**Product:** a compact double-acting pneumatic cylinder, 32 mm bore, 100 mm stroke.

**Who needs it**
- A builder of assembly fixtures, supplier to a large vehicle maker, whose prices are renegotiated every year.
- It pushes, lifts and clamps on stations that already exist, so it must fit their brackets.

**Volume and price**
- 20,000 a year.
- €15 ex works at the start, then 3% less each year for three years.

**Work**
- Filtered air, 1 to 9 bar; proof pressure 15 bar.
- Useful push 435 N at 6 bar.
- Moves 24 kg, lifted on the push stroke and carried by the machine's own guide.
- Top speed 500 mm/s.
- Stops 0.3 J unaided at either end: 24 kg at 155 mm/s, or 2.3 kg at 500 mm/s.
- Leftover side load at the rod tip: 10 N at full stroke.
- Life: 5 million double strokes.

**Surroundings**
- -20 to 80 °C, indoors, with dust and oil mist.

**Fit**
- Space behind the bracket: 125 mm long, 50 mm wide, 55 mm high, air fittings excluded.
- Mass at most 550 g.
- Screws on a 34 mm square: M6 into either end, or long M4 cap screws right through, heads sunk.
- The bracket locates the cylinder in a 22 mm bore around the rod.
- The load has an M8 stud. With the rod in, the rod's tip stands 7 mm ahead of the bracket's mounting face. A 10 mm spanner holds the rod.
- Two G1/8 air connections (ISO 228-1), both on the upper side.
- A later version will carry clip-in position switches and should share this one's outside. This version has none.

The designer's answer:

**A hundred millimetres of stroke in 125**

The bore settles the force. Its area is π/4 × 32² = 804 mm², so 6 bar gives 483 N out. That leaves 48 N for friction before the useful push drops under 435 N. Lifting 24 kg takes 235 N, about half the thrust. With a 12 mm rod the return area is 691 mm² and the pull 415 N. At 9 bar the push is 724 N.

Length is the hard part. The bracket space leaves 25 mm for everything that isn't stroke. The familiar layout, a tube between two end caps with the ports in the caps, loses at once: a G1/8 thread is 9.73 mm across, so with 2 mm of wall each side two caps take 27 mm before there is any piston. I put the covers inside the body and let the ports overlap them. The body becomes 124.5 mm long: 7.5 mm at each end for lip, retaining ring and cover, 7.5 mm for the piston, and 1 mm at each end for a bumper.

The body is a 6063-T6 extrusion, bored right through. A closed rear end would save a cover, but the bore would have to be cut from solid and honed blind. In steel the same body would weigh nearly 1 kg, against 0.34 kg in aluminium. The 34 mm screw square with 8.2 mm counterbores needs 42.2 mm of width, so I make the section 44 mm square. That leaves only 6 mm over the bore, too little for a port thread. Thickening the section all round to 28 mm from the axis would make it 56 mm wide, over the limit. A 6 mm rib along the top gives the depth only where it is needed. Two undercut slots in each of the other three faces are meant for the later switches and cost nothing once they are in the die.

Each cover is held by a DIN 472 ring for a 34 mm bore. Screws would compete with the mounting holes for the corners, and threaded covers take longer to cut and fit. The ring's groove is turned in the same chucking as the seat. Both ends use the same ring, O-ring and bumper, which helps the price.

**Stopping the load**

Air cushions need a plunger and a chamber at each end, and there is no length for them. I use a polyurethane ring of 95 Shore A in each face of the piston, 3 mm thick and standing 1 mm proud. At 9 bar the air keeps pushing during the stop, so the ring absorbs 0.3 J + 724 N × 0.6 mm = 0.73 J. I estimate 0.6 mm of squeeze and a peak of 3.2 kN, both to be tested. That peak is the load case for everything in line with the rod; proof pressure on a 34 mm cover is only 1.36 kN.

The ring groove's shoulder is 0.85 mm deep, about 87 mm² once the ring's gap is taken off, so it sees 37 MPa. The covers bend more seriously. Each has a 3.3 mm flange and a 22 mm boss, joined by a 1.2 mm radius. The ring's lugs reach in to a radius of about 12.4 mm and the root ends at 12.2 mm, so there is hardly room for a larger one. I estimate 210 MPa at the collar's root and 180 MPa at the rear cover's. Aluminium 6061-T6 yields only at 240 MPa, but it would tire under such blows long before it yielded. That is why I turn both from C45 steel bar, which yields at about 305 MPa, and have them zinc-plated against rust.

The piston must be fixed to the rod within 7.5 mm. A thin M8 nut is 4 mm high, but the 2 mm recess plus the 1 mm bumper gap offers 3 mm. Instead the rod's 8 mm spigot is riveted over the 3.5 mm web, with a head 1.8 mm high that stays below the piston's face. Anaerobic sealant closes the fit. The rod's shoulder bears on about 43 mm², so the blow puts 75 MPa on the aluminium.

The rod is C45, ground, hard chromed and polished for the seal. Behind the thread, its smallest section is the 8 mm spigot, which is pulled when an outward stroke stops: 3,200 N / 50 mm² = 64 MPa. The riveted head sees 3,200 N / (π × 8 × 1.8 mm²) = 71 MPa in shear.

**Ten millimetres between bearings**

The rod runs in a 12 × 16 × 6 sintered bronze bush in the collar, and the piston on a filled PTFE band. I put the band behind the piston seal, as far from the bush as it can go. Even so, their middles are only 10.35 mm apart at full stroke. With 10 N at the tip, 110.6 mm ahead of the bush's middle, the band takes 107 N and the bush 117 N. That is 1.4 MPa on the band and 1.9 MPa on the bush, inside its chamfers. Both are modest, but the lever is nearly eleven to one, so real side loads belong to the machine's guide.

**Getting air past the covers**

Each port is drilled 9.7 mm deep, 9 mm from its end. The hole's rounded floor leaves 0.85 mm to the ring groove. A 2 mm throat, set 1 mm toward the end, carries on into the bore. It has to open between the cover's O-ring groove, which can come to 7.0 mm from the end face, and the piston's seal or band. The nearer of those, the band at the rear, is 9.35 mm from its end when the bumper touches. A full blow's 0.6 mm of squeeze carries it about 0.25 mm over the throat's edge for an instant. That edge must be rounded, which isn't in the model yet, and the band's wear there stays open until the life test.

The cover's edge hides part of the throat and leaves about 2.5 mm². Choked air passes at roughly 0.16 l/s per mm², which makes 0.40 l/s, or 500 mm/s against the full piston area. Retracting therefore has no margin at top speed.

Four channels across each bumper let air reach the middle of the piston at the start of a stroke.

One two-way NBR seal serves both chambers and keeps friction down. The rod seal has its wiper built in, against dust and oil mist. NBR and polyurethane suit the temperature range, so I needn't pay for fluorocarbon rubber. There is no wiring; the machine brings two air tubes.

**Making and assembling**

At 20,000 a year an extrusion die pays for itself, and so does a mould for 40,000 bumpers. The body is sawn, bored and turned at both ends, drilled, tapped, honed and anodised. Collar, rear cover and piston are short bar-turned pieces.

The front bumper goes into the piston, the rod is riveted on, then the rear bumper, seal and band follow. The rear cover and its ring go into the body. The greased piston and rod enter from the front; the piston seal, 32.6 mm across when free, passes the 34 mm seat without touching the groove's edges. The collar follows with bush, seal and O-ring already in it, with a thimble over the rod's flats. Each cover can be pushed 0.3 mm inward from its working place, so that its ring clears the boss root and springs in. For service, the front ring comes out with pliers and the rod and piston leave as one unit.

**Check**

- Bore and stroke: met, 32 and 100 mm.
- Useful push: 483 N before friction; 435 N to be tested.
- Payload: met at 6 bar, 235 N of lift out of 483 N, which leaves 248 N for friction and acceleration.
- 500 mm/s: to be tested, tightest when retracting. For a margin there, the rear port needs a second throat beside the first, which the model lacks.
- 0.3 J at the ends: to be tested, above all at the rear with 24 kg coming down at 9 bar. Pull and weight then add up to 857 N, more than the 724 N in my sum. That makes 0.3 J + 857 N × 0.6 mm = 0.81 J, so the 3.2 kN peak and the stresses from it must be reworked. Faster or heavier loads need the machine's own shock absorbers.
- 1 to 9 bar, 15 bar proof: the thinnest pressurised wall is the 0.85 mm between port floor and ring groove. Even a whole port floor that thin would see only 0.75 × 1.5 MPa × (4.4 / 0.85)² = 30 MPa, and 6063-T6 yields at about 170 MPa. Strength met; leakage and running at 1 bar to be tested.
- Side load of 10 N: met on bearing pressure, since sintered bronze bears about 10 MPa and filled PTFE over 5 MPa; wear to be tested.
- 5 million double strokes: to be tested. The collar's root is the part I watch: 210 MPa at every stroke is more than 6061-T6 usually bears 5 million times, and the rear cover's 180 MPa is too close to that limit. In C45 the collar's pulse is 105 MPa either side of a mean of 105 MPa. Turned bar with a tensile strength of 580 MPa bears about 220 MPa fully reversed, so the sum is 105 / 220 + 105 / 580 = 0.66, where 1 is the limit. The piston's 3.5 mm web is still 6061-T6, and the two stops bend it in opposite directions: its fatigue must be worked out before release. The steel covers add about 36 g and some cost.
- -20 to 80 °C: to be tested, since the bumpers stiffen in the cold and so raise the blow's peak.
- Dust and oil mist: the wiper's life in them is to be tested.
- Space: met, 124.5 × 44 × 50 mm behind the bracket, where 125 × 50 × 55 mm is free.
- Mass: met, just over 0.51 kg of the 0.55 kg allowed.
- Screws, 22 mm pilot, M8, 10 mm flats, 7 mm tip and G1/8: met.
- Shared outside: not shown yet. A switch that fits the slots, 6.5 mm wide at the mouth, 8 mm under the lip and 2.7 mm deep, must be chosen before the die is cut. Sensing also needs a magnet, for which this piston has no room. The body can grow by only 0.5 mm, so a question to the buyer: may the later version give up some stroke for a longer piston? The steel covers can also weaken the magnet's field at the ends of the stroke, which is to be tested on that version. The magnet concerns only the later version and holds nothing up.
- Price: not costed. Pieces and assembly must be priced against €15, and against €13.69 after the three yearly cuts. The single extrusion, the rings instead of screws, the riveted joint and the shared end pieces serve it.

design.py (build123d, millimetres) builds the pieces and their assembly, and ends with product, the parts list, where each made piece names the folder of its shop programs. Its other words: bodies: what moves as one, the first standing still; joins: how the copies of a body hold; joints: a tree, each at 0 in the pose drawn; flexible: thin and springy; stops: copies that meet at the end of a range; order: each copy with the way it comes from, and how far; show: about six seconds of the product at work; stands: false if it is held, hung or bolted down; mounted: what a wall, door or bench holds; set: formed after fitting; carries: the load of its use; yearly: how many are made in a year; spec: the ratings, loads, sizes and flows of such a product; drives: what moves each axis; tools: tool points with their payload; tolerances: datums, sizes and fits that matter, by piece.

FILE: design.py
"""Compact double-acting air cylinder, 32 mm bore x 100 mm stroke, female rod thread.

Every piece is built about the cylinder's axis z, with the rod's tip toward +z and the ports toward +y.
"""
import math

from build123d import *


# Cylinder
BORE = 32
STROKE = 100
BODY_L = STROKE + 24.5
WORKING_BAR, HIGHEST_BAR, PROOF_BAR = 6, 9, 15
TOP_SPEED = 500  # mm/s
PAYLOAD_KG = 24  # half the push
# Load and speed are tied by the energy that the bumpers take at a stroke's end: the full payload may arrive at 155 mm/s,
# and 2.3 kg at top speed. Above that the machine stops its slide on shock absorbers, as with any uncushioned cylinder.
END_JOULES = 0.3
END_NEWTONS = 3200  # peak of that blow at 9 bar
EDGE = 0.3  # broken edges
LEAD_ANGLE = 30  # of the lead-ins that squeeze a seal
LEAD_SLOPE = math.tan(math.radians(LEAD_ANGLE))
DRILL_POINT = 118

# Body profile
SQUARE = 44
CORNER = 2  # chamfer of the four long edges
RIB_TOP, RIB_H, RIB_FLANK = 16, 6, 30  # port rib: flat, height, lean of its flanks
SPINE_W = 3  # between the two switch slots of a face
SLOT_W, SLOT_DEPTH = 6.5, 2.7
SLOT_LIP, SLOT_UNDERCUT = 1.2, 1.5  # the lip that keeps a switch in its slot
DIE_R = 0.4

# Mounting holes: M6 from either end, or an M4 cap screw (ISO 4762) on a small washer (ISO 7092) right through
HOLE_PITCH = 34
MOUNT_THREAD, MOUNT_PITCH = 6, 1
MOUNT_CORE = MOUNT_THREAD - MOUNT_PITCH
MOUNT_THREAD_END = 14  # from the end face
COUNTERBORE_D, COUNTERBORE_DEPTH = 8.2, 5.5

# Ports: G1/8 to ISO 228-1, which takes R1/8 taper fittings too
PORT_FROM_END = 9
PORT_THREAD, PORT_PITCH, PORT_CORE, PORT_MOUTH_D = 9.73, 0.907, 8.8, 10
PORT_THREAD_L = 8.3  # to the tip of a tap with one pitch of lead: 7.4 of full thread (ISO 16030, ISO 7-1)
PORT_DEPTH, PORT_FLOOR_R = 9.7, 0.76  # the radius keeps a wall to the snap ring's groove
THROAT_D = 2
THROAT_OFFSET = 1  # toward the end, so that the piston's seal and band stop short of it

# Snap rings DIN 472 34 x 1.5, in the standard's groove, which bears about 13 kN in this alloy. Both ends of the body are alike.
SEAT_D = 34
RING_GROOVE_D, RING_GROOVE_W = 35.7, 1.6
RING_T, RING_BACK, RING_LUG, RING_HOLE, RING_GAP = 1.5, 3.3, 5.4, 2.5, 6.8
RING_LIP = 2.7  # of body outside the groove, never under the standard's 2.6

# Seats of collar and rear cover
FLANGE_T = 3.3
FLANGE_D = SEAT_D - 0.07
FLANGE_EDGE = 0.2  # small, since one side bears on the ring and the other stops on the step
ROOT_R = 1.2  # between flange and boss, where each blow bends the cover; the snap ring's lugs pass no larger one
FLANGE_PLAY = 0.2  # on its step the flange lies this far below the groove, so that the ring clears the root and springs in
SEAT_DEPTH = RING_LIP + RING_GROOVE_W + FLANGE_PLAY + FLANGE_T
COVER_DEPTH = RING_LIP + RING_T + FLANGE_T  # to a cover's inner face, once the air has pushed it onto its ring
SEAT_LEAD, BORE_LEAD = 0.5, 1  # lengths of the lead-ins for the O-rings and the piston's seal
COVER_ORING_ID, COVER_ORING_CORD = 31.5, 1.2
COVER_GROOVE_D, COVER_GROOVE_W = 32.1, 1.5
COVER_LAND = 0.8  # on the air's side of the O-ring; the thicker land bears on the ring
COVER_GROOVE_Z = COVER_LAND + COVER_GROOVE_W / 2  # its middle, from the inner face

# Rod
ROD_SIZE = 12
ROD_D = ROD_SIZE - 0.06  # as ground; the chrome brings it to 12 f7
ROD_OUT = 7  # tip ahead of the body, rod in
ROD_THREAD, ROD_PITCH, ROD_CORE, ROD_MOUTH_D = 8, 1.25, 6.8, 8.3  # M8 for the load
ROD_THREAD_L, ROD_DRILL_L = 12, 16
FLATS, FLATS_L = 10, 3  # for a 10 mm spanner
TIP_LEAD = 0.8  # length of the lead-in for the rod seal

# Collar
BOSS_D, BOSS_OUT = 22, 3  # pilot for the machine's bracket
WIPER_D, WIPER_LAND = 16.5, 0.8  # mouth in front of the rod seal
GLAND_D, GLAND_W = 18.5, 2.8  # groove of the rod seal
LIP_T = 0.7  # of the rod seal's lips
BUSH_OD, BUSH_L, BUSH_CHAMFER = 16, 6, 0.4  # sintered bush in an H7 seat
BUSH_PRESS = 0.04  # it is sold this much oversize (s7)
BUSH_STOP_D = 13  # the shoulder that it is pressed to
BOSS_Z = COVER_DEPTH + BOSS_OUT  # the collar's heights count from its inner face
GLAND_Z = BOSS_Z - WIPER_LAND
BUSH_Z = GLAND_Z - GLAND_W - BUSH_L

# Rear cover
COVER_BOSS_H = 2.1  # stiffens the disc inside the snap ring

# Bumpers of polyurethane, 95 Shore A: each snaps into a dovetailed pocket of the piston, and bulges inward. The rated
# blow at 9 bar squeezes it 0.6 mm; metal would meet only at over twice that energy
BUMPER_ID, BUMPER_OD, BUMPER_T = 16, 22, 3
BUMPER_TRAVEL = 1  # it stands this far out of the piston
BUMPER_DRAFT, DOVETAIL = 2, 15  # degrees, inside and outside
DOVETAIL_SLOPE = math.tan(math.radians(DOVETAIL))
CHANNELS, CHANNEL_W, CHANNEL_DEPTH = 4, 2, 0.7  # let air across the bumper while it lies on a cover
POCKET_DEPTH, POCKET_LEAD = BUMPER_T - BUMPER_TRAVEL, 0.5
POCKET_NECK_D = BUMPER_OD - 2 * (POCKET_DEPTH - POCKET_LEAD) * DOVETAIL_SLOPE

# Piston. The wear band lies behind the seal, as far from the bush as it can: over 10 mm at full stroke
PISTON_D = 31.5
PISTON_L = BODY_L - STROKE - 2 * (COVER_DEPTH + BUMPER_TRAVEL)
PISTON_EDGE = 0.2
FRONT_LAND, MIDDLE_LAND = 0.9, 0.8
SEAL_GROOVE_D, SEAL_GROOVE_W = 24, 2.5
SEAL_W, SEAL_WAIST, SEAL_SQUEEZE = 2.2, 1.4, 0.3  # squeeze: at each sealing edge
BAND_GROOVE_D, BAND_GROOVE_W = 28.95, 2.5
BAND_T, BAND_W, BAND_GAP = 1.5, 2.4, 1.5
SEAL_Z = -FRONT_LAND - SEAL_GROOVE_W / 2  # middles of the grooves, from the front face
BAND_Z = SEAL_Z - SEAL_GROOVE_W / 2 - MIDDLE_LAND - BAND_GROOVE_W / 2
WEB_T = PISTON_L - 2 * POCKET_DEPTH  # between the pockets

# Piston-to-rod joint: the spigot is wetted with anaerobic sealant and riveted over. It swells to fill the piston's hole,
# and its head clamps the web to the rod's shoulder; head and shoulder each bear over 10 kN
PISTON_BORE = 8
SPIGOT_D = PISTON_BORE - 0.03  # as turned
HEAD_D, HEAD_H, HEAD_R = 1.5 * PISTON_BORE, 1.8, 0.8
TAIL_L = 4  # of spigot beyond the web, from which the head is formed

# Places along the axis, from the body's front face, rod in
COLLAR_AT = -COVER_DEPTH
COVER_AT = COVER_DEPTH - BODY_L
PISTON_AT = COLLAR_AT - BUMPER_TRAVEL - STROKE
SHOULDER_AT = PISTON_AT - POCKET_DEPTH
PORTS_AT = -PORT_FROM_END, PORT_FROM_END - BODY_L
THROATS_AT = PORTS_AT[0] + THROAT_OFFSET, PORTS_AT[1] - THROAT_OFFSET
ROD_L = ROD_OUT - SHOULDER_AT  # tip to shoulder
RIB_Y = SQUARE / 2 + RIB_H
AXIS_HEIGHT = SQUARE / 2


def band(inner_d, outer_d, z0, z1, mode=Mode.ADD):
    """In a half section: the ring between two diameters and two heights."""
    with Locations(((inner_d + outer_d) / 4, (z0 + z1) / 2)):
        Rectangle((outer_d - inner_d) / 2, abs(z1 - z0), mode=mode)


def groove(root_d, width, z):
    """In a half section: an outside groove with its middle at z."""
    band(root_d, SQUARE, z - width / 2, z + width / 2, Mode.SUBTRACT)


def lead_in(d, z, across, along):
    """In a half section: cuts the corner at diameter d and height z back by these two lengths."""
    Polygon((d / 2, z), (d / 2 + across, z), (d / 2, z + along), align=None, mode=Mode.SUBTRACT)


def corners(sketch, *places):
    """The vertices of a half section at these (diameter, height) places."""
    return [sketch.vertices().sort_by_distance((d / 2, z, 0))[0] for d, z in places]


def body_outline():
    """The outside of the extrusion: a square with a port rib, and two switch slots in each other face."""
    half = SQUARE / 2
    rib_foot = RIB_TOP + 2 * RIB_H * math.tan(math.radians(RIB_FLANK))
    with BuildSketch() as slots:
        with Locations((half - SLOT_DEPTH, SPINE_W / 2)):
            Rectangle(SLOT_DEPTH, SLOT_W, align=Align.MIN)
            Rectangle(SLOT_DEPTH - SLOT_LIP, SLOT_W + SLOT_UNDERCUT, align=Align.MIN)
        mirror(about=Plane.XZ)
    with BuildSketch() as outline:
        Rectangle(SQUARE, SQUARE)
        chamfer(outline.vertices(), CORNER)
        with Locations((0, half)):
            Trapezoid(rib_foot, RIB_H, 90 - RIB_FLANK, align=(Align.CENTER, Align.MIN))
        with PolarLocations(0, 3, start_angle=180, angular_range=270):  # the underside is like the sides
            add(slots.sketch, mode=Mode.SUBTRACT)
        fillet(outline.vertices(), DIE_R)
    return outline.sketch


def make_body():
    """z = 0 is the front face."""
    rear_face = Plane((0, 0, -BODY_L), x_dir=(-1, 0, 0), z_dir=(0, 0, -1))
    with BuildPart() as body:
        extrude(body_outline(), amount=-BODY_L)
        Hole(BORE / 2)
        with GridLocations(HOLE_PITCH, HOLE_PITCH, 2, 2):
            Hole(MOUNT_CORE / 2)
        for end in (Plane.XY, rear_face):
            with BuildSketch(Plane(end.location * Plane.XZ.location)):
                band(0, SEAT_D, -SEAT_DEPTH, 0)
                band(0, RING_GROOVE_D, -RING_LIP - RING_GROOVE_W, -RING_LIP)
                for d, z, length in ((SEAT_D, 0, SEAT_LEAD), (SEAT_D, -RING_LIP - RING_GROOVE_W, SEAT_LEAD), (BORE, -SEAT_DEPTH, BORE_LEAD)):
                    Polygon((0, z), (0, z - length), (d / 2, z - length), (d / 2 + length * LEAD_SLOPE, z), align=None)
            revolve(axis=Axis.Z, mode=Mode.SUBTRACT)
            with Locations(end), GridLocations(HOLE_PITCH, HOLE_PITCH, 2, 2):
                CounterBoreHole(MOUNT_THREAD / 2, COUNTERBORE_D / 2, COUNTERBORE_DEPTH, MOUNT_THREAD_END)
        with Locations([Plane((0, RIB_Y, z), z_dir=(0, 1, 0)) for z in PORTS_AT]):
            Hole(PORT_CORE / 2, PORT_DEPTH)
            CounterSinkHole(PORT_THREAD / 2, PORT_MOUTH_D / 2, PORT_THREAD_L, counter_sink_angle=90)
        floors = [body.faces().sort_by_distance((0, RIB_Y - PORT_DEPTH, z))[0] for z in PORTS_AT]
        fillet([floor.edge() for floor in floors], PORT_FLOOR_R)
        with Locations([Plane((0, RIB_Y, z), z_dir=(0, 1, 0)) for z in THROATS_AT]):
            Hole(THROAT_D / 2, RIB_Y)
    return body.part


def make_collar():
    """Front cover. z = 0 is its inner face."""
    with BuildPart() as collar:
        with BuildSketch(Plane.XZ) as half:
            band(BUSH_STOP_D, FLANGE_D, 0, FLANGE_T)
            band(BUSH_STOP_D, BOSS_D, FLANGE_T, BOSS_Z)
            groove(COVER_GROOVE_D, COVER_GROOVE_W, COVER_GROOVE_Z)
            band(0, WIPER_D, GLAND_Z, BOSS_Z, Mode.SUBTRACT)
            band(0, GLAND_D, GLAND_Z - GLAND_W, GLAND_Z, Mode.SUBTRACT)
            band(0, BUSH_OD, BUSH_Z, GLAND_Z, Mode.SUBTRACT)
            chamfer(corners(half, (BOSS_D, BOSS_Z), (WIPER_D, BOSS_Z), (BUSH_OD, GLAND_Z - GLAND_W), (BUSH_STOP_D, 0)), EDGE)
            chamfer(corners(half, (FLANGE_D, 0), (FLANGE_D, FLANGE_T)), FLANGE_EDGE)
            fillet(corners(half, (BOSS_D, FLANGE_T)), ROOT_R)
        revolve(axis=Axis.Z)
    return collar.part


def make_rear_cover():
    """z = 0 is its inner face."""
    back = -FLANGE_T - COVER_BOSS_H
    with BuildPart() as cover:
        with BuildSketch(Plane.XZ) as half:
            band(0, FLANGE_D, -FLANGE_T, 0)
            band(0, BOSS_D, back, -FLANGE_T)
            groove(COVER_GROOVE_D, COVER_GROOVE_W, -COVER_GROOVE_Z)
            chamfer(corners(half, (BOSS_D, back)), EDGE)
            chamfer(corners(half, (FLANGE_D, 0), (FLANGE_D, -FLANGE_T)), FLANGE_EDGE)
            fillet(corners(half, (BOSS_D, -FLANGE_T)), ROOT_R)
        revolve(axis=Axis.Z)
    return cover.part


def make_piston():
    """z = 0 is the front face."""
    neck = POCKET_NECK_D / 2
    with BuildPart() as piston:
        with BuildSketch(Plane.XZ) as half:
            band(PISTON_BORE, PISTON_D, -PISTON_L, 0)
            groove(SEAL_GROOVE_D, SEAL_GROOVE_W, SEAL_Z)
            groove(BAND_GROOVE_D, BAND_GROOVE_W, BAND_Z)
            for face, inward in ((0, -1), (-PISTON_L, 1)):
                floor = face + inward * POCKET_DEPTH
                Polygon((0, face), (neck + POCKET_LEAD, face), (neck, face + inward * POCKET_LEAD), (BUMPER_OD / 2, floor), (0, floor),
                        align=None, mode=Mode.SUBTRACT)
                chamfer(corners(half, (PISTON_BORE, floor)), EDGE)
                chamfer(corners(half, (PISTON_D, face)), PISTON_EDGE)
        revolve(axis=Axis.Z)
    return piston.part


def make_rod(riveted=True):
    """z = 0 is the shoulder that the piston seats on. Before riveting, the spigot is a plain pin."""
    drill_end = ROD_L - ROD_DRILL_L
    point = ROD_CORE / 2 / math.tan(math.radians(DRILL_POINT / 2))
    with BuildPart() as rod:
        with BuildSketch(Plane.XZ) as half:
            band(0, ROD_D, 0, ROD_L)
            if riveted:
                band(0, PISTON_BORE, -WEB_T, 0)
                band(0, HEAD_D, -WEB_T - HEAD_H, -WEB_T)
                chamfer(corners(half, (PISTON_BORE, -WEB_T)), EDGE)
                fillet(corners(half, (HEAD_D, -WEB_T - HEAD_H)), HEAD_R)
            else:
                band(0, SPIGOT_D, -WEB_T - TAIL_L, 0)
                chamfer(corners(half, (SPIGOT_D, -WEB_T - TAIL_L)), EDGE)
            lead_in(ROD_D, ROD_L, -TIP_LEAD * LEAD_SLOPE, -TIP_LEAD)
            chamfer(corners(half, (ROD_D, 0)), EDGE)
            Polygon((0, ROD_L), (0, drill_end - point), (ROD_CORE / 2, drill_end), (ROD_CORE / 2, ROD_L), align=None, mode=Mode.SUBTRACT)
        revolve(axis=Axis.Z)
        with Locations((0, 0, ROD_L)):
            CounterSinkHole(ROD_THREAD / 2, ROD_MOUTH_D / 2, ROD_THREAD_L, counter_sink_angle=90)
        with BuildSketch(Plane.XY.offset(ROD_L)):
            with GridLocations(FLATS + ROD_SIZE, 0, 2, 1):
                Rectangle(ROD_SIZE, ROD_SIZE)
        extrude(amount=-FLATS_L, mode=Mode.SUBTRACT)
    return rod.part


def make_bumper():
    """z = 0 lies on the pocket's floor; the channels face the cover."""
    inner, outer = BUMPER_ID / 2, BUMPER_OD / 2
    draft = BUMPER_T * math.tan(math.radians(BUMPER_DRAFT))
    with BuildPart() as bumper:
        with BuildSketch(Plane.XZ):
            Polygon((inner, 0), (outer, 0), (outer - BUMPER_T * DOVETAIL_SLOPE, BUMPER_T), (inner + draft, BUMPER_T), align=None)
        revolve(axis=Axis.Z)
        with BuildSketch(Plane.XY.offset(BUMPER_T)):
            with PolarLocations(outer, CHANNELS):
                Rectangle(outer, CHANNEL_W)
        extrude(amount=-CHANNEL_DEPTH, mode=Mode.SUBTRACT)
    return bumper.part


def make_snap_ring():
    """DIN 472, as sprung into its groove, with its gap toward +y."""
    outer = RING_GROOVE_D / 2
    reach, across = outer - RING_LUG + RING_HOLE, RING_GAP / 2 + RING_HOLE  # of a plier hole
    turn = math.asin(across / reach)
    with BuildPart() as ring:
        with BuildSketch() as flat:
            Circle(outer + RING_BACK)
            with Locations((0, 0.2 * RING_BACK)):  # off centre: the ring thins toward its lugs
                Circle(outer - 0.8 * RING_BACK, mode=Mode.SUBTRACT)
            with Locations(Rot(0, 0, -math.degrees(turn))):
                with Locations((-RING_GAP / 4, outer)):
                    Rectangle(2 * RING_HOLE + RING_GAP / 2, 2 * RING_LUG)
            mirror(about=Plane.YZ)
            Circle(outer, mode=Mode.INTERSECT)
            Rectangle(RING_GAP, 2 * outer, align=(Align.CENTER, Align.MIN), mode=Mode.SUBTRACT)
            fillet(flat.vertices(), 0.2 * RING_BACK)
            with Locations((0, reach * math.cos(turn))), GridLocations(2 * across, 0, 2, 1):
                Circle(RING_HOLE / 2, mode=Mode.SUBTRACT)
        extrude(amount=RING_T)
    return ring.part


def make_rod_bush():
    with BuildPart() as bush:
        Cylinder((BUSH_OD + BUSH_PRESS) / 2, BUSH_L, align=(Align.CENTER, Align.CENTER, Align.MIN))
        Hole(ROD_SIZE / 2)
        chamfer(bush.edges().filter_by(GeomType.CIRCLE), BUSH_CHAMFER)
    return bush.part


def make_rod_seal():
    """U-cup and wiper in one, with its lips unsqueezed. z = 0 is the heel, on the front wall of its groove."""
    rod, gland, mouth = ROD_SIZE / 2, GLAND_D / 2, WIPER_D / 2
    middle, lips, web = (rod + gland) / 2, SEAL_SQUEEZE - GLAND_W, -GLAND_W / 3
    edge = lips + SEAL_SQUEEZE
    with BuildPart() as seal:
        with BuildSketch(Plane.XZ):
            Polygon((rod + SEAL_SQUEEZE, 0), (rod + SEAL_SQUEEZE, web), (rod - SEAL_SQUEEZE, edge), (rod - SEAL_SQUEEZE + LIP_T, lips),
                    (middle - SEAL_SQUEEZE, web), (middle + SEAL_SQUEEZE, web), (gland + SEAL_SQUEEZE - LIP_T, lips),
                    (gland + SEAL_SQUEEZE, edge), (gland, web), (gland, 0), align=None)
            Polygon((rod + SEAL_SQUEEZE, 0), (mouth, 0), (mouth, WIPER_LAND / 2), (rod + 2 * LIP_T, WIPER_LAND / 2),
                    (rod + SEAL_SQUEEZE, WIPER_LAND + SEAL_SQUEEZE), (rod - SEAL_SQUEEZE / 2, WIPER_LAND), align=None)
        revolve(axis=Axis.Z)
    return seal.part


def make_piston_seal():
    """Two-way seal with a waisted section, unsqueezed. z = 0 is its middle."""
    inner, outer = SEAL_GROOVE_D / 2 - SEAL_SQUEEZE, BORE / 2 + SEAL_SQUEEZE
    with BuildPart() as seal:
        with BuildSketch(Plane.XZ):
            with Locations((inner + SEAL_W / 2, 0), (outer - SEAL_W / 2, 0)):
                Circle(SEAL_W / 2)
            with Locations(((inner + outer) / 2, 0)):
                Rectangle(outer - inner - SEAL_W, SEAL_WAIST)
        revolve(axis=Axis.Z)
    return seal.part


def make_wear_band():
    """Split guide ring, with its gap toward +y. z = 0 is its middle."""
    with BuildPart() as wear_band:
        with BuildSketch():
            Circle(BAND_GROOVE_D / 2 + BAND_T)
            Circle(BAND_GROOVE_D / 2, mode=Mode.SUBTRACT)
            Rectangle(BAND_GAP, BORE, align=(Align.CENTER, Align.MIN), mode=Mode.SUBTRACT)
        extrude(amount=BAND_W / 2, both=True)
    return wear_band.part


def make_cover_o_ring():
    with BuildPart() as o_ring:
        Torus((COVER_ORING_ID + COVER_ORING_CORD) / 2, COVER_ORING_CORD / 2)
    return o_ring.part


def on_axis(z):
    """The cylinder lies on its underside, with its front face at x = 0 and its rod toward -x."""
    return Plane((-z, 0, AXIS_HEIGHT), x_dir=(0, -1, 0), z_dir=(-1, 0, 0)).location


if __name__ == "__main__":
    snap_ring, cover_o_ring, bumper = make_snap_ring(), make_cover_o_ring(), make_bumper()
    assembly = Compound(children=[
        on_axis(0) * make_body(),  # Body-1
        on_axis(COLLAR_AT) * make_collar(),  # Collar-1
        on_axis(COLLAR_AT + BUSH_Z) * make_rod_bush(),  # Rod bush-1
        on_axis(COLLAR_AT + GLAND_Z) * make_rod_seal(),  # Rod seal-1
        on_axis(COLLAR_AT + COVER_GROOVE_Z) * cover_o_ring,  # Cover O-ring-1
        on_axis(-RING_LIP - RING_T) * snap_ring,  # Snap ring-1
        on_axis(COVER_AT) * make_rear_cover(),  # Rear cover-1
        on_axis(COVER_AT - COVER_GROOVE_Z) * cover_o_ring,  # Cover O-ring-2
        on_axis(RING_LIP - BODY_L) * snap_ring,  # Snap ring-2
        on_axis(SHOULDER_AT) * make_rod(),  # Piston rod-1
        on_axis(PISTON_AT) * make_piston(),  # Piston-1
        on_axis(PISTON_AT + SEAL_Z) * make_piston_seal(),  # Piston seal-1
        on_axis(PISTON_AT + BAND_Z) * make_wear_band(),  # Wear band-1
        on_axis(SHOULDER_AT) * bumper,  # Bumper-1
        on_axis(SHOULDER_AT - WEB_T) * Rot(0, 180, 0) * bumper,  # Bumper-2
    ])

FORWARD, BACKWARD = [-1, 0, 0], [1, 0, 0]
ROD_TIP = [-ROD_OUT, 0, AXIS_HEIGHT]
NEWTONS_PER_BAR = math.pi * BORE**2 / 40
PUSH = round(WORKING_BAR * NEWTONS_PER_BAR)
PEAK_PUSH = round(HIGHEST_BAR * NEWTONS_PER_BAR)
FRONT_PORT, REAR_PORT = ([-z, 0, AXIS_HEIGHT + RIB_Y - 1] for z in PORTS_AT)
MID_CHAMBER = [BODY_L / 2, 0, AXIS_HEIGHT + (BORE + ROD_SIZE) / 4]

# Supply: filtered air at 1 to 9 bar from the machine's 5/2 valve, at two G1/8 ports. The rear port drives the rod out
# with 483 N at 6 bar, the front port draws it in with 415 N. There are no cables, boards or switches.
product = {
    "name": "Compact pneumatic cylinder, double acting, 32 mm bore x 100 mm stroke",
    "yearly": 20000,
    "pieces": {
        "Body": {"folder": "body", "material": "aluminium 6063-T6", "finish": "matt anodised aluminium"},
        "Collar": {"folder": "collar", "material": "steel C45", "finish": "zinc-plated steel"},
        "Rear cover": {"folder": "rear_cover", "material": "steel C45", "finish": "zinc-plated steel"},
        "Piston": {"folder": "piston", "material": "aluminium 6061-T6", "finish": "aluminium"},
        "Piston rod": {"folder": "piston_rod", "material": "steel C45", "finish": "hard chrome", "set": True},
        "Bumper": {"folder": "bumper", "material": "TPU", "finish": "black rubber"},
        "Snap ring": {"bought": "bore circlip DIN 472 34 x 1.5, groove 35.7 x 1.6", "material": "spring steel", "finish": "blackened spring steel", "grams": 3.1, "flexible": True},
        "Rod bush": {"bought": "sintered bronze bush 12 x 16 x 6", "material": "sintered bronze SINT-A50, oil-soaked", "finish": "bronze", "grams": 3.4},
        "Rod seal": {"bought": "pneumatic rod seal with wiper 12 x 18.5 x 3.6, polyurethane 93 Shore A", "material": "TPU", "finish": "black rubber", "grams": 0.5},
        "Piston seal": {"bought": "two-way pneumatic piston seal 32 x 24 x 2.2, NBR 75 Shore A", "material": "rubber NBR", "finish": "black rubber", "grams": 0.9},
        "Wear band": {"bought": "split piston guide ring 32 x 29 x 2.4, filled PTFE", "material": "PTFE", "finish": "brown plastic", "grams": 0.9, "flexible": True},
        "Cover O-ring": {"bought": "ORING 31.5x1.2", "material": "rubber NBR", "finish": "black rubber"},
    },
    "bodies": {
        "body": ["Body-1"],
        "rod": ["Piston rod-1", "Piston-1", "Piston seal-1", "Wear band-1", "Bumper-1", "Bumper-2"],
    },
    "joins": [
        ["Rod bush-1", "Collar-1", "press"],
        ["Piston rod-1", "Piston-1", "stake"],
        ["Bumper-1", "Piston-1", "snap"],
        ["Bumper-2", "Piston-1", "snap"],
        ["Snap ring-1", "Body-1", "snap"],  # free, the rings are 36.5 across, so they press on their grooves' floors
        ["Snap ring-2", "Body-1", "snap"],
    ],
    "joints": [  # the rod is driven along the bore, and is free to spin against its seals
        {"name": "rod", "type": "turn-slide", "on": "body", "moves": "rod", "at": [0, 0, AXIS_HEIGHT], "axis": FORWARD, "range": {"slide": [0, STROKE]}},
    ],
    "stops": [  # where the bumpers touch; at 6 bar each gives 0.15 mm more
        {"joint": "rod.slide", "at": 0, "between": ["Bumper-2", "Rear cover-1"]},
        {"joint": "rod.slide", "at": STROKE, "between": ["Bumper-1", "Collar-1"]},
    ],
    # rated and peak are the push at 6 and 9 bar; the pull is 14% less
    "drives": [{"joint": "rod.slide", "by": ["Body-1", "Piston-1"], "rated": PUSH, "peak": PEAK_PUSH, "speed": TOP_SPEED}],
    # the payload runs on the machine's own guide, and reaches a bumper with END_JOULES at most; the rod bears about 10 N across
    "tools": [{"on": "Piston rod-1", "at": ROD_TIP, "payload_kg": PAYLOAD_KG}],
    # Seals, band and bumpers are stretched or pressed into place, the snap rings go in squeezed by pliers, a thimble covers
    # the flats while the collar goes on, and the rod is riveted once the piston is on it: straight moves here
    "order": [
        {"group": "rod", "steps": [
            {"put": ["Piston-1"]},
            {"put": ["Bumper-1"], "from": FORWARD, "travel": 15},
            {"put": ["Piston rod-1"], "from": FORWARD, "travel": 25},
            {"put": ["Bumper-2"], "from": BACKWARD, "travel": 15},
            {"put": ["Piston seal-1"], "from": BACKWARD, "travel": 25},
            {"put": ["Wear band-1"], "from": BACKWARD, "travel": 30},
        ]},
        {"group": "collar", "steps": [
            {"put": ["Collar-1"]},
            {"put": ["Rod bush-1"], "from": FORWARD, "travel": 20},
            {"put": ["Rod seal-1"], "from": FORWARD, "travel": 10},
            {"put": ["Cover O-ring-1"], "from": BACKWARD, "travel": 10},
        ]},
        {"group": "rear cover", "steps": [
            {"put": ["Rear cover-1"]},
            {"put": ["Cover O-ring-2"], "from": FORWARD, "travel": 10},
        ]},
        {"put": ["Body-1"]},
        {"put": ["@rear cover"], "from": BACKWARD, "travel": 20},
        {"put": ["Snap ring-2"], "from": BACKWARD, "travel": 35},
        {"put": ["@rod"], "from": FORWARD, "travel": 130},
        {"put": ["@collar"], "from": FORWARD, "travel": 25},
        {"put": ["Snap ring-1"], "from": FORWARD, "travel": 40},
    ],
    "show": [
        {"move": {"rod.slide": STROKE}, "seconds": 1.5},
        {"move": {"rod.slide": STROKE}, "seconds": 0.8},
        {"move": {"rod.slide": 0}, "seconds": 1.5},
        {"move": {"rod.slide": STROKE}, "seconds": 0.8},
        {"move": {"rod.slide": STROKE}, "seconds": 0.6},
        {"move": {"rod.slide": 0}, "seconds": 0.8},
    ],
    "stands": False,  # at work it is bolted down by its corner holes
    "mounted": ["Body-1"],
    "carries": [{"on": ["Piston rod-1"], "newtons": PUSH, "way": BACKWARD}],
    "tolerances": {  # sizes hold before anodising and chroming, but after zinc plating
        "Body": {"general": "ISO 2768-mK", "datums": [[0, RIB_Y - 1, 0], [BORE / 2, 0, -BODY_L / 2], [0, RIB_Y, -BODY_L / 2]], "features": [
            {"at": [BORE / 2, 0, -BODY_L / 2], "size": "H8", "ra": 0.4},
            {"at": [SEAT_D / 2, 0, COLLAR_AT + COVER_GROOVE_Z], "size": "H8", "position": 0.04, "ra": 0.8},
            {"at": [SEAT_D / 2, 0, COVER_AT - COVER_GROOVE_Z], "size": "H8", "ra": 0.8},
            {"at": [RING_GROOVE_D / 2, 0, -RING_LIP - RING_GROOVE_W / 2], "size": "H12"},
            {"at": [RING_GROOVE_D / 2, 0, RING_LIP + RING_GROOVE_W / 2 - BODY_L], "size": "H12"},
            *({"at": [(SEAT_D + RING_GROOVE_D) / 4, 0, z], "place": 0.05} for z in (-RING_LIP, RING_LIP - BODY_L)),
            *({"at": [SEAT_D / 2 - FLANGE_EDGE, 0, z], "place": 0.05} for z in (-SEAT_DEPTH, SEAT_DEPTH - BODY_L)),
            {"at": [0, RIB_Y - 1, -BODY_L], "place": 0.05},  # holds the rear lip
        ]},
        "Collar": {"general": "ISO 2768-mK", "datums": [[FLANGE_D / 2 - 1, 0, FLANGE_T], [FLANGE_D / 2, 0, FLANGE_T - 2 * EDGE]], "features": [
            {"at": [BUSH_OD / 2, 0, BUSH_Z + BUSH_L / 2], "size": "H7", "position": 0.03},
            {"at": [BOSS_D / 2, 0, BOSS_Z - BOSS_OUT / 2], "size": "h9"},
            {"at": [GLAND_D / 2, 0, GLAND_Z - GLAND_W / 2], "size": "H9", "ra": 0.8},
            {"at": [FLANGE_D / 2, 0, FLANGE_T - 2 * EDGE], "size": "h8"},
            {"at": [COVER_GROOVE_D / 2, 0, COVER_GROOVE_Z], "size": "h9", "ra": 0.8},
            {"at": [(BOSS_D + FLANGE_D) / 4, 0, 0], "place": 0.05},
        ]},
        "Rear cover": {"general": "ISO 2768-mK", "features": [
            {"at": [FLANGE_D / 2, 0, 2 * EDGE - FLANGE_T], "size": "h8"},
            {"at": [COVER_GROOVE_D / 2, 0, -COVER_GROOVE_Z], "size": "h9", "ra": 0.8},
            {"at": [(BOSS_D + FLANGE_D) / 4, 0, -FLANGE_T], "place": 0.05},
        ]},
        "Piston": {"general": "ISO 2768-fH", "datums": [[(PISTON_BORE + ROD_D) / 4, 0, -POCKET_DEPTH], [PISTON_BORE / 2, 0, -PISTON_L / 2]], "features": [
            {"at": [PISTON_BORE / 2, 0, -PISTON_L / 2], "size": "H7", "ra": 0.8},
            {"at": [BAND_GROOVE_D / 2, 0, BAND_Z], "size": "h8"},
            {"at": [SEAL_GROOVE_D / 2, 0, SEAL_Z], "size": "h9", "ra": 0.8},
        ]},
        "Piston rod": {"general": "ISO 2768-fH", "features": [  # its length keeps the flats clear of the wiper
            {"at": [ROD_D / 2, 0, ROD_L / 2], "size": "h6", "ra": 0.2},
        ]},
    },
    "spec": {
        "size": [BODY_L + ROD_OUT, SQUARE, SQUARE + RIB_H],
        "grams": 510,
        "celsius": [-20, 80],
        "mates": [["Body-1", "G1/8"], ["Body-1", f"M{MOUNT_THREAD}"], ["Body-1", f"holes {HOLE_PITCH}"], ["Piston rod-1", f"M{ROD_THREAD}"]],
        "flows": [
            {"of": "air", "bar": HIGHEST_BAR, "in": FRONT_PORT, "out": MID_CHAMBER, "open": {"rod.slide": 0}, "shut": {"rod.slide": STROKE}, "bore": THROAT_D},
            {"of": "air", "bar": HIGHEST_BAR, "in": REAR_PORT, "out": MID_CHAMBER, "open": {"rod.slide": STROKE}, "shut": {"rod.slide": 0}, "bore": THROAT_D},
        ],
        "work": [{"drive": "rod.slide", "by": "fluid", "out": "rod.slide", "travel": STROKE, "newtons": round(0.9 * PUSH), "rated": PUSH}],
        "loads": [{"in": "Body-1", "bar": PROOF_BAR}, {"joint": "rod.slide", "newtons": PEAK_PUSH},
                  *({"on": "Piston rod-1", "newtons": END_NEWTONS, "way": way, "at": ROD_TIP} for way in (FORWARD, BACKWARD))],
        "end_joules": END_JOULES,
    },
}
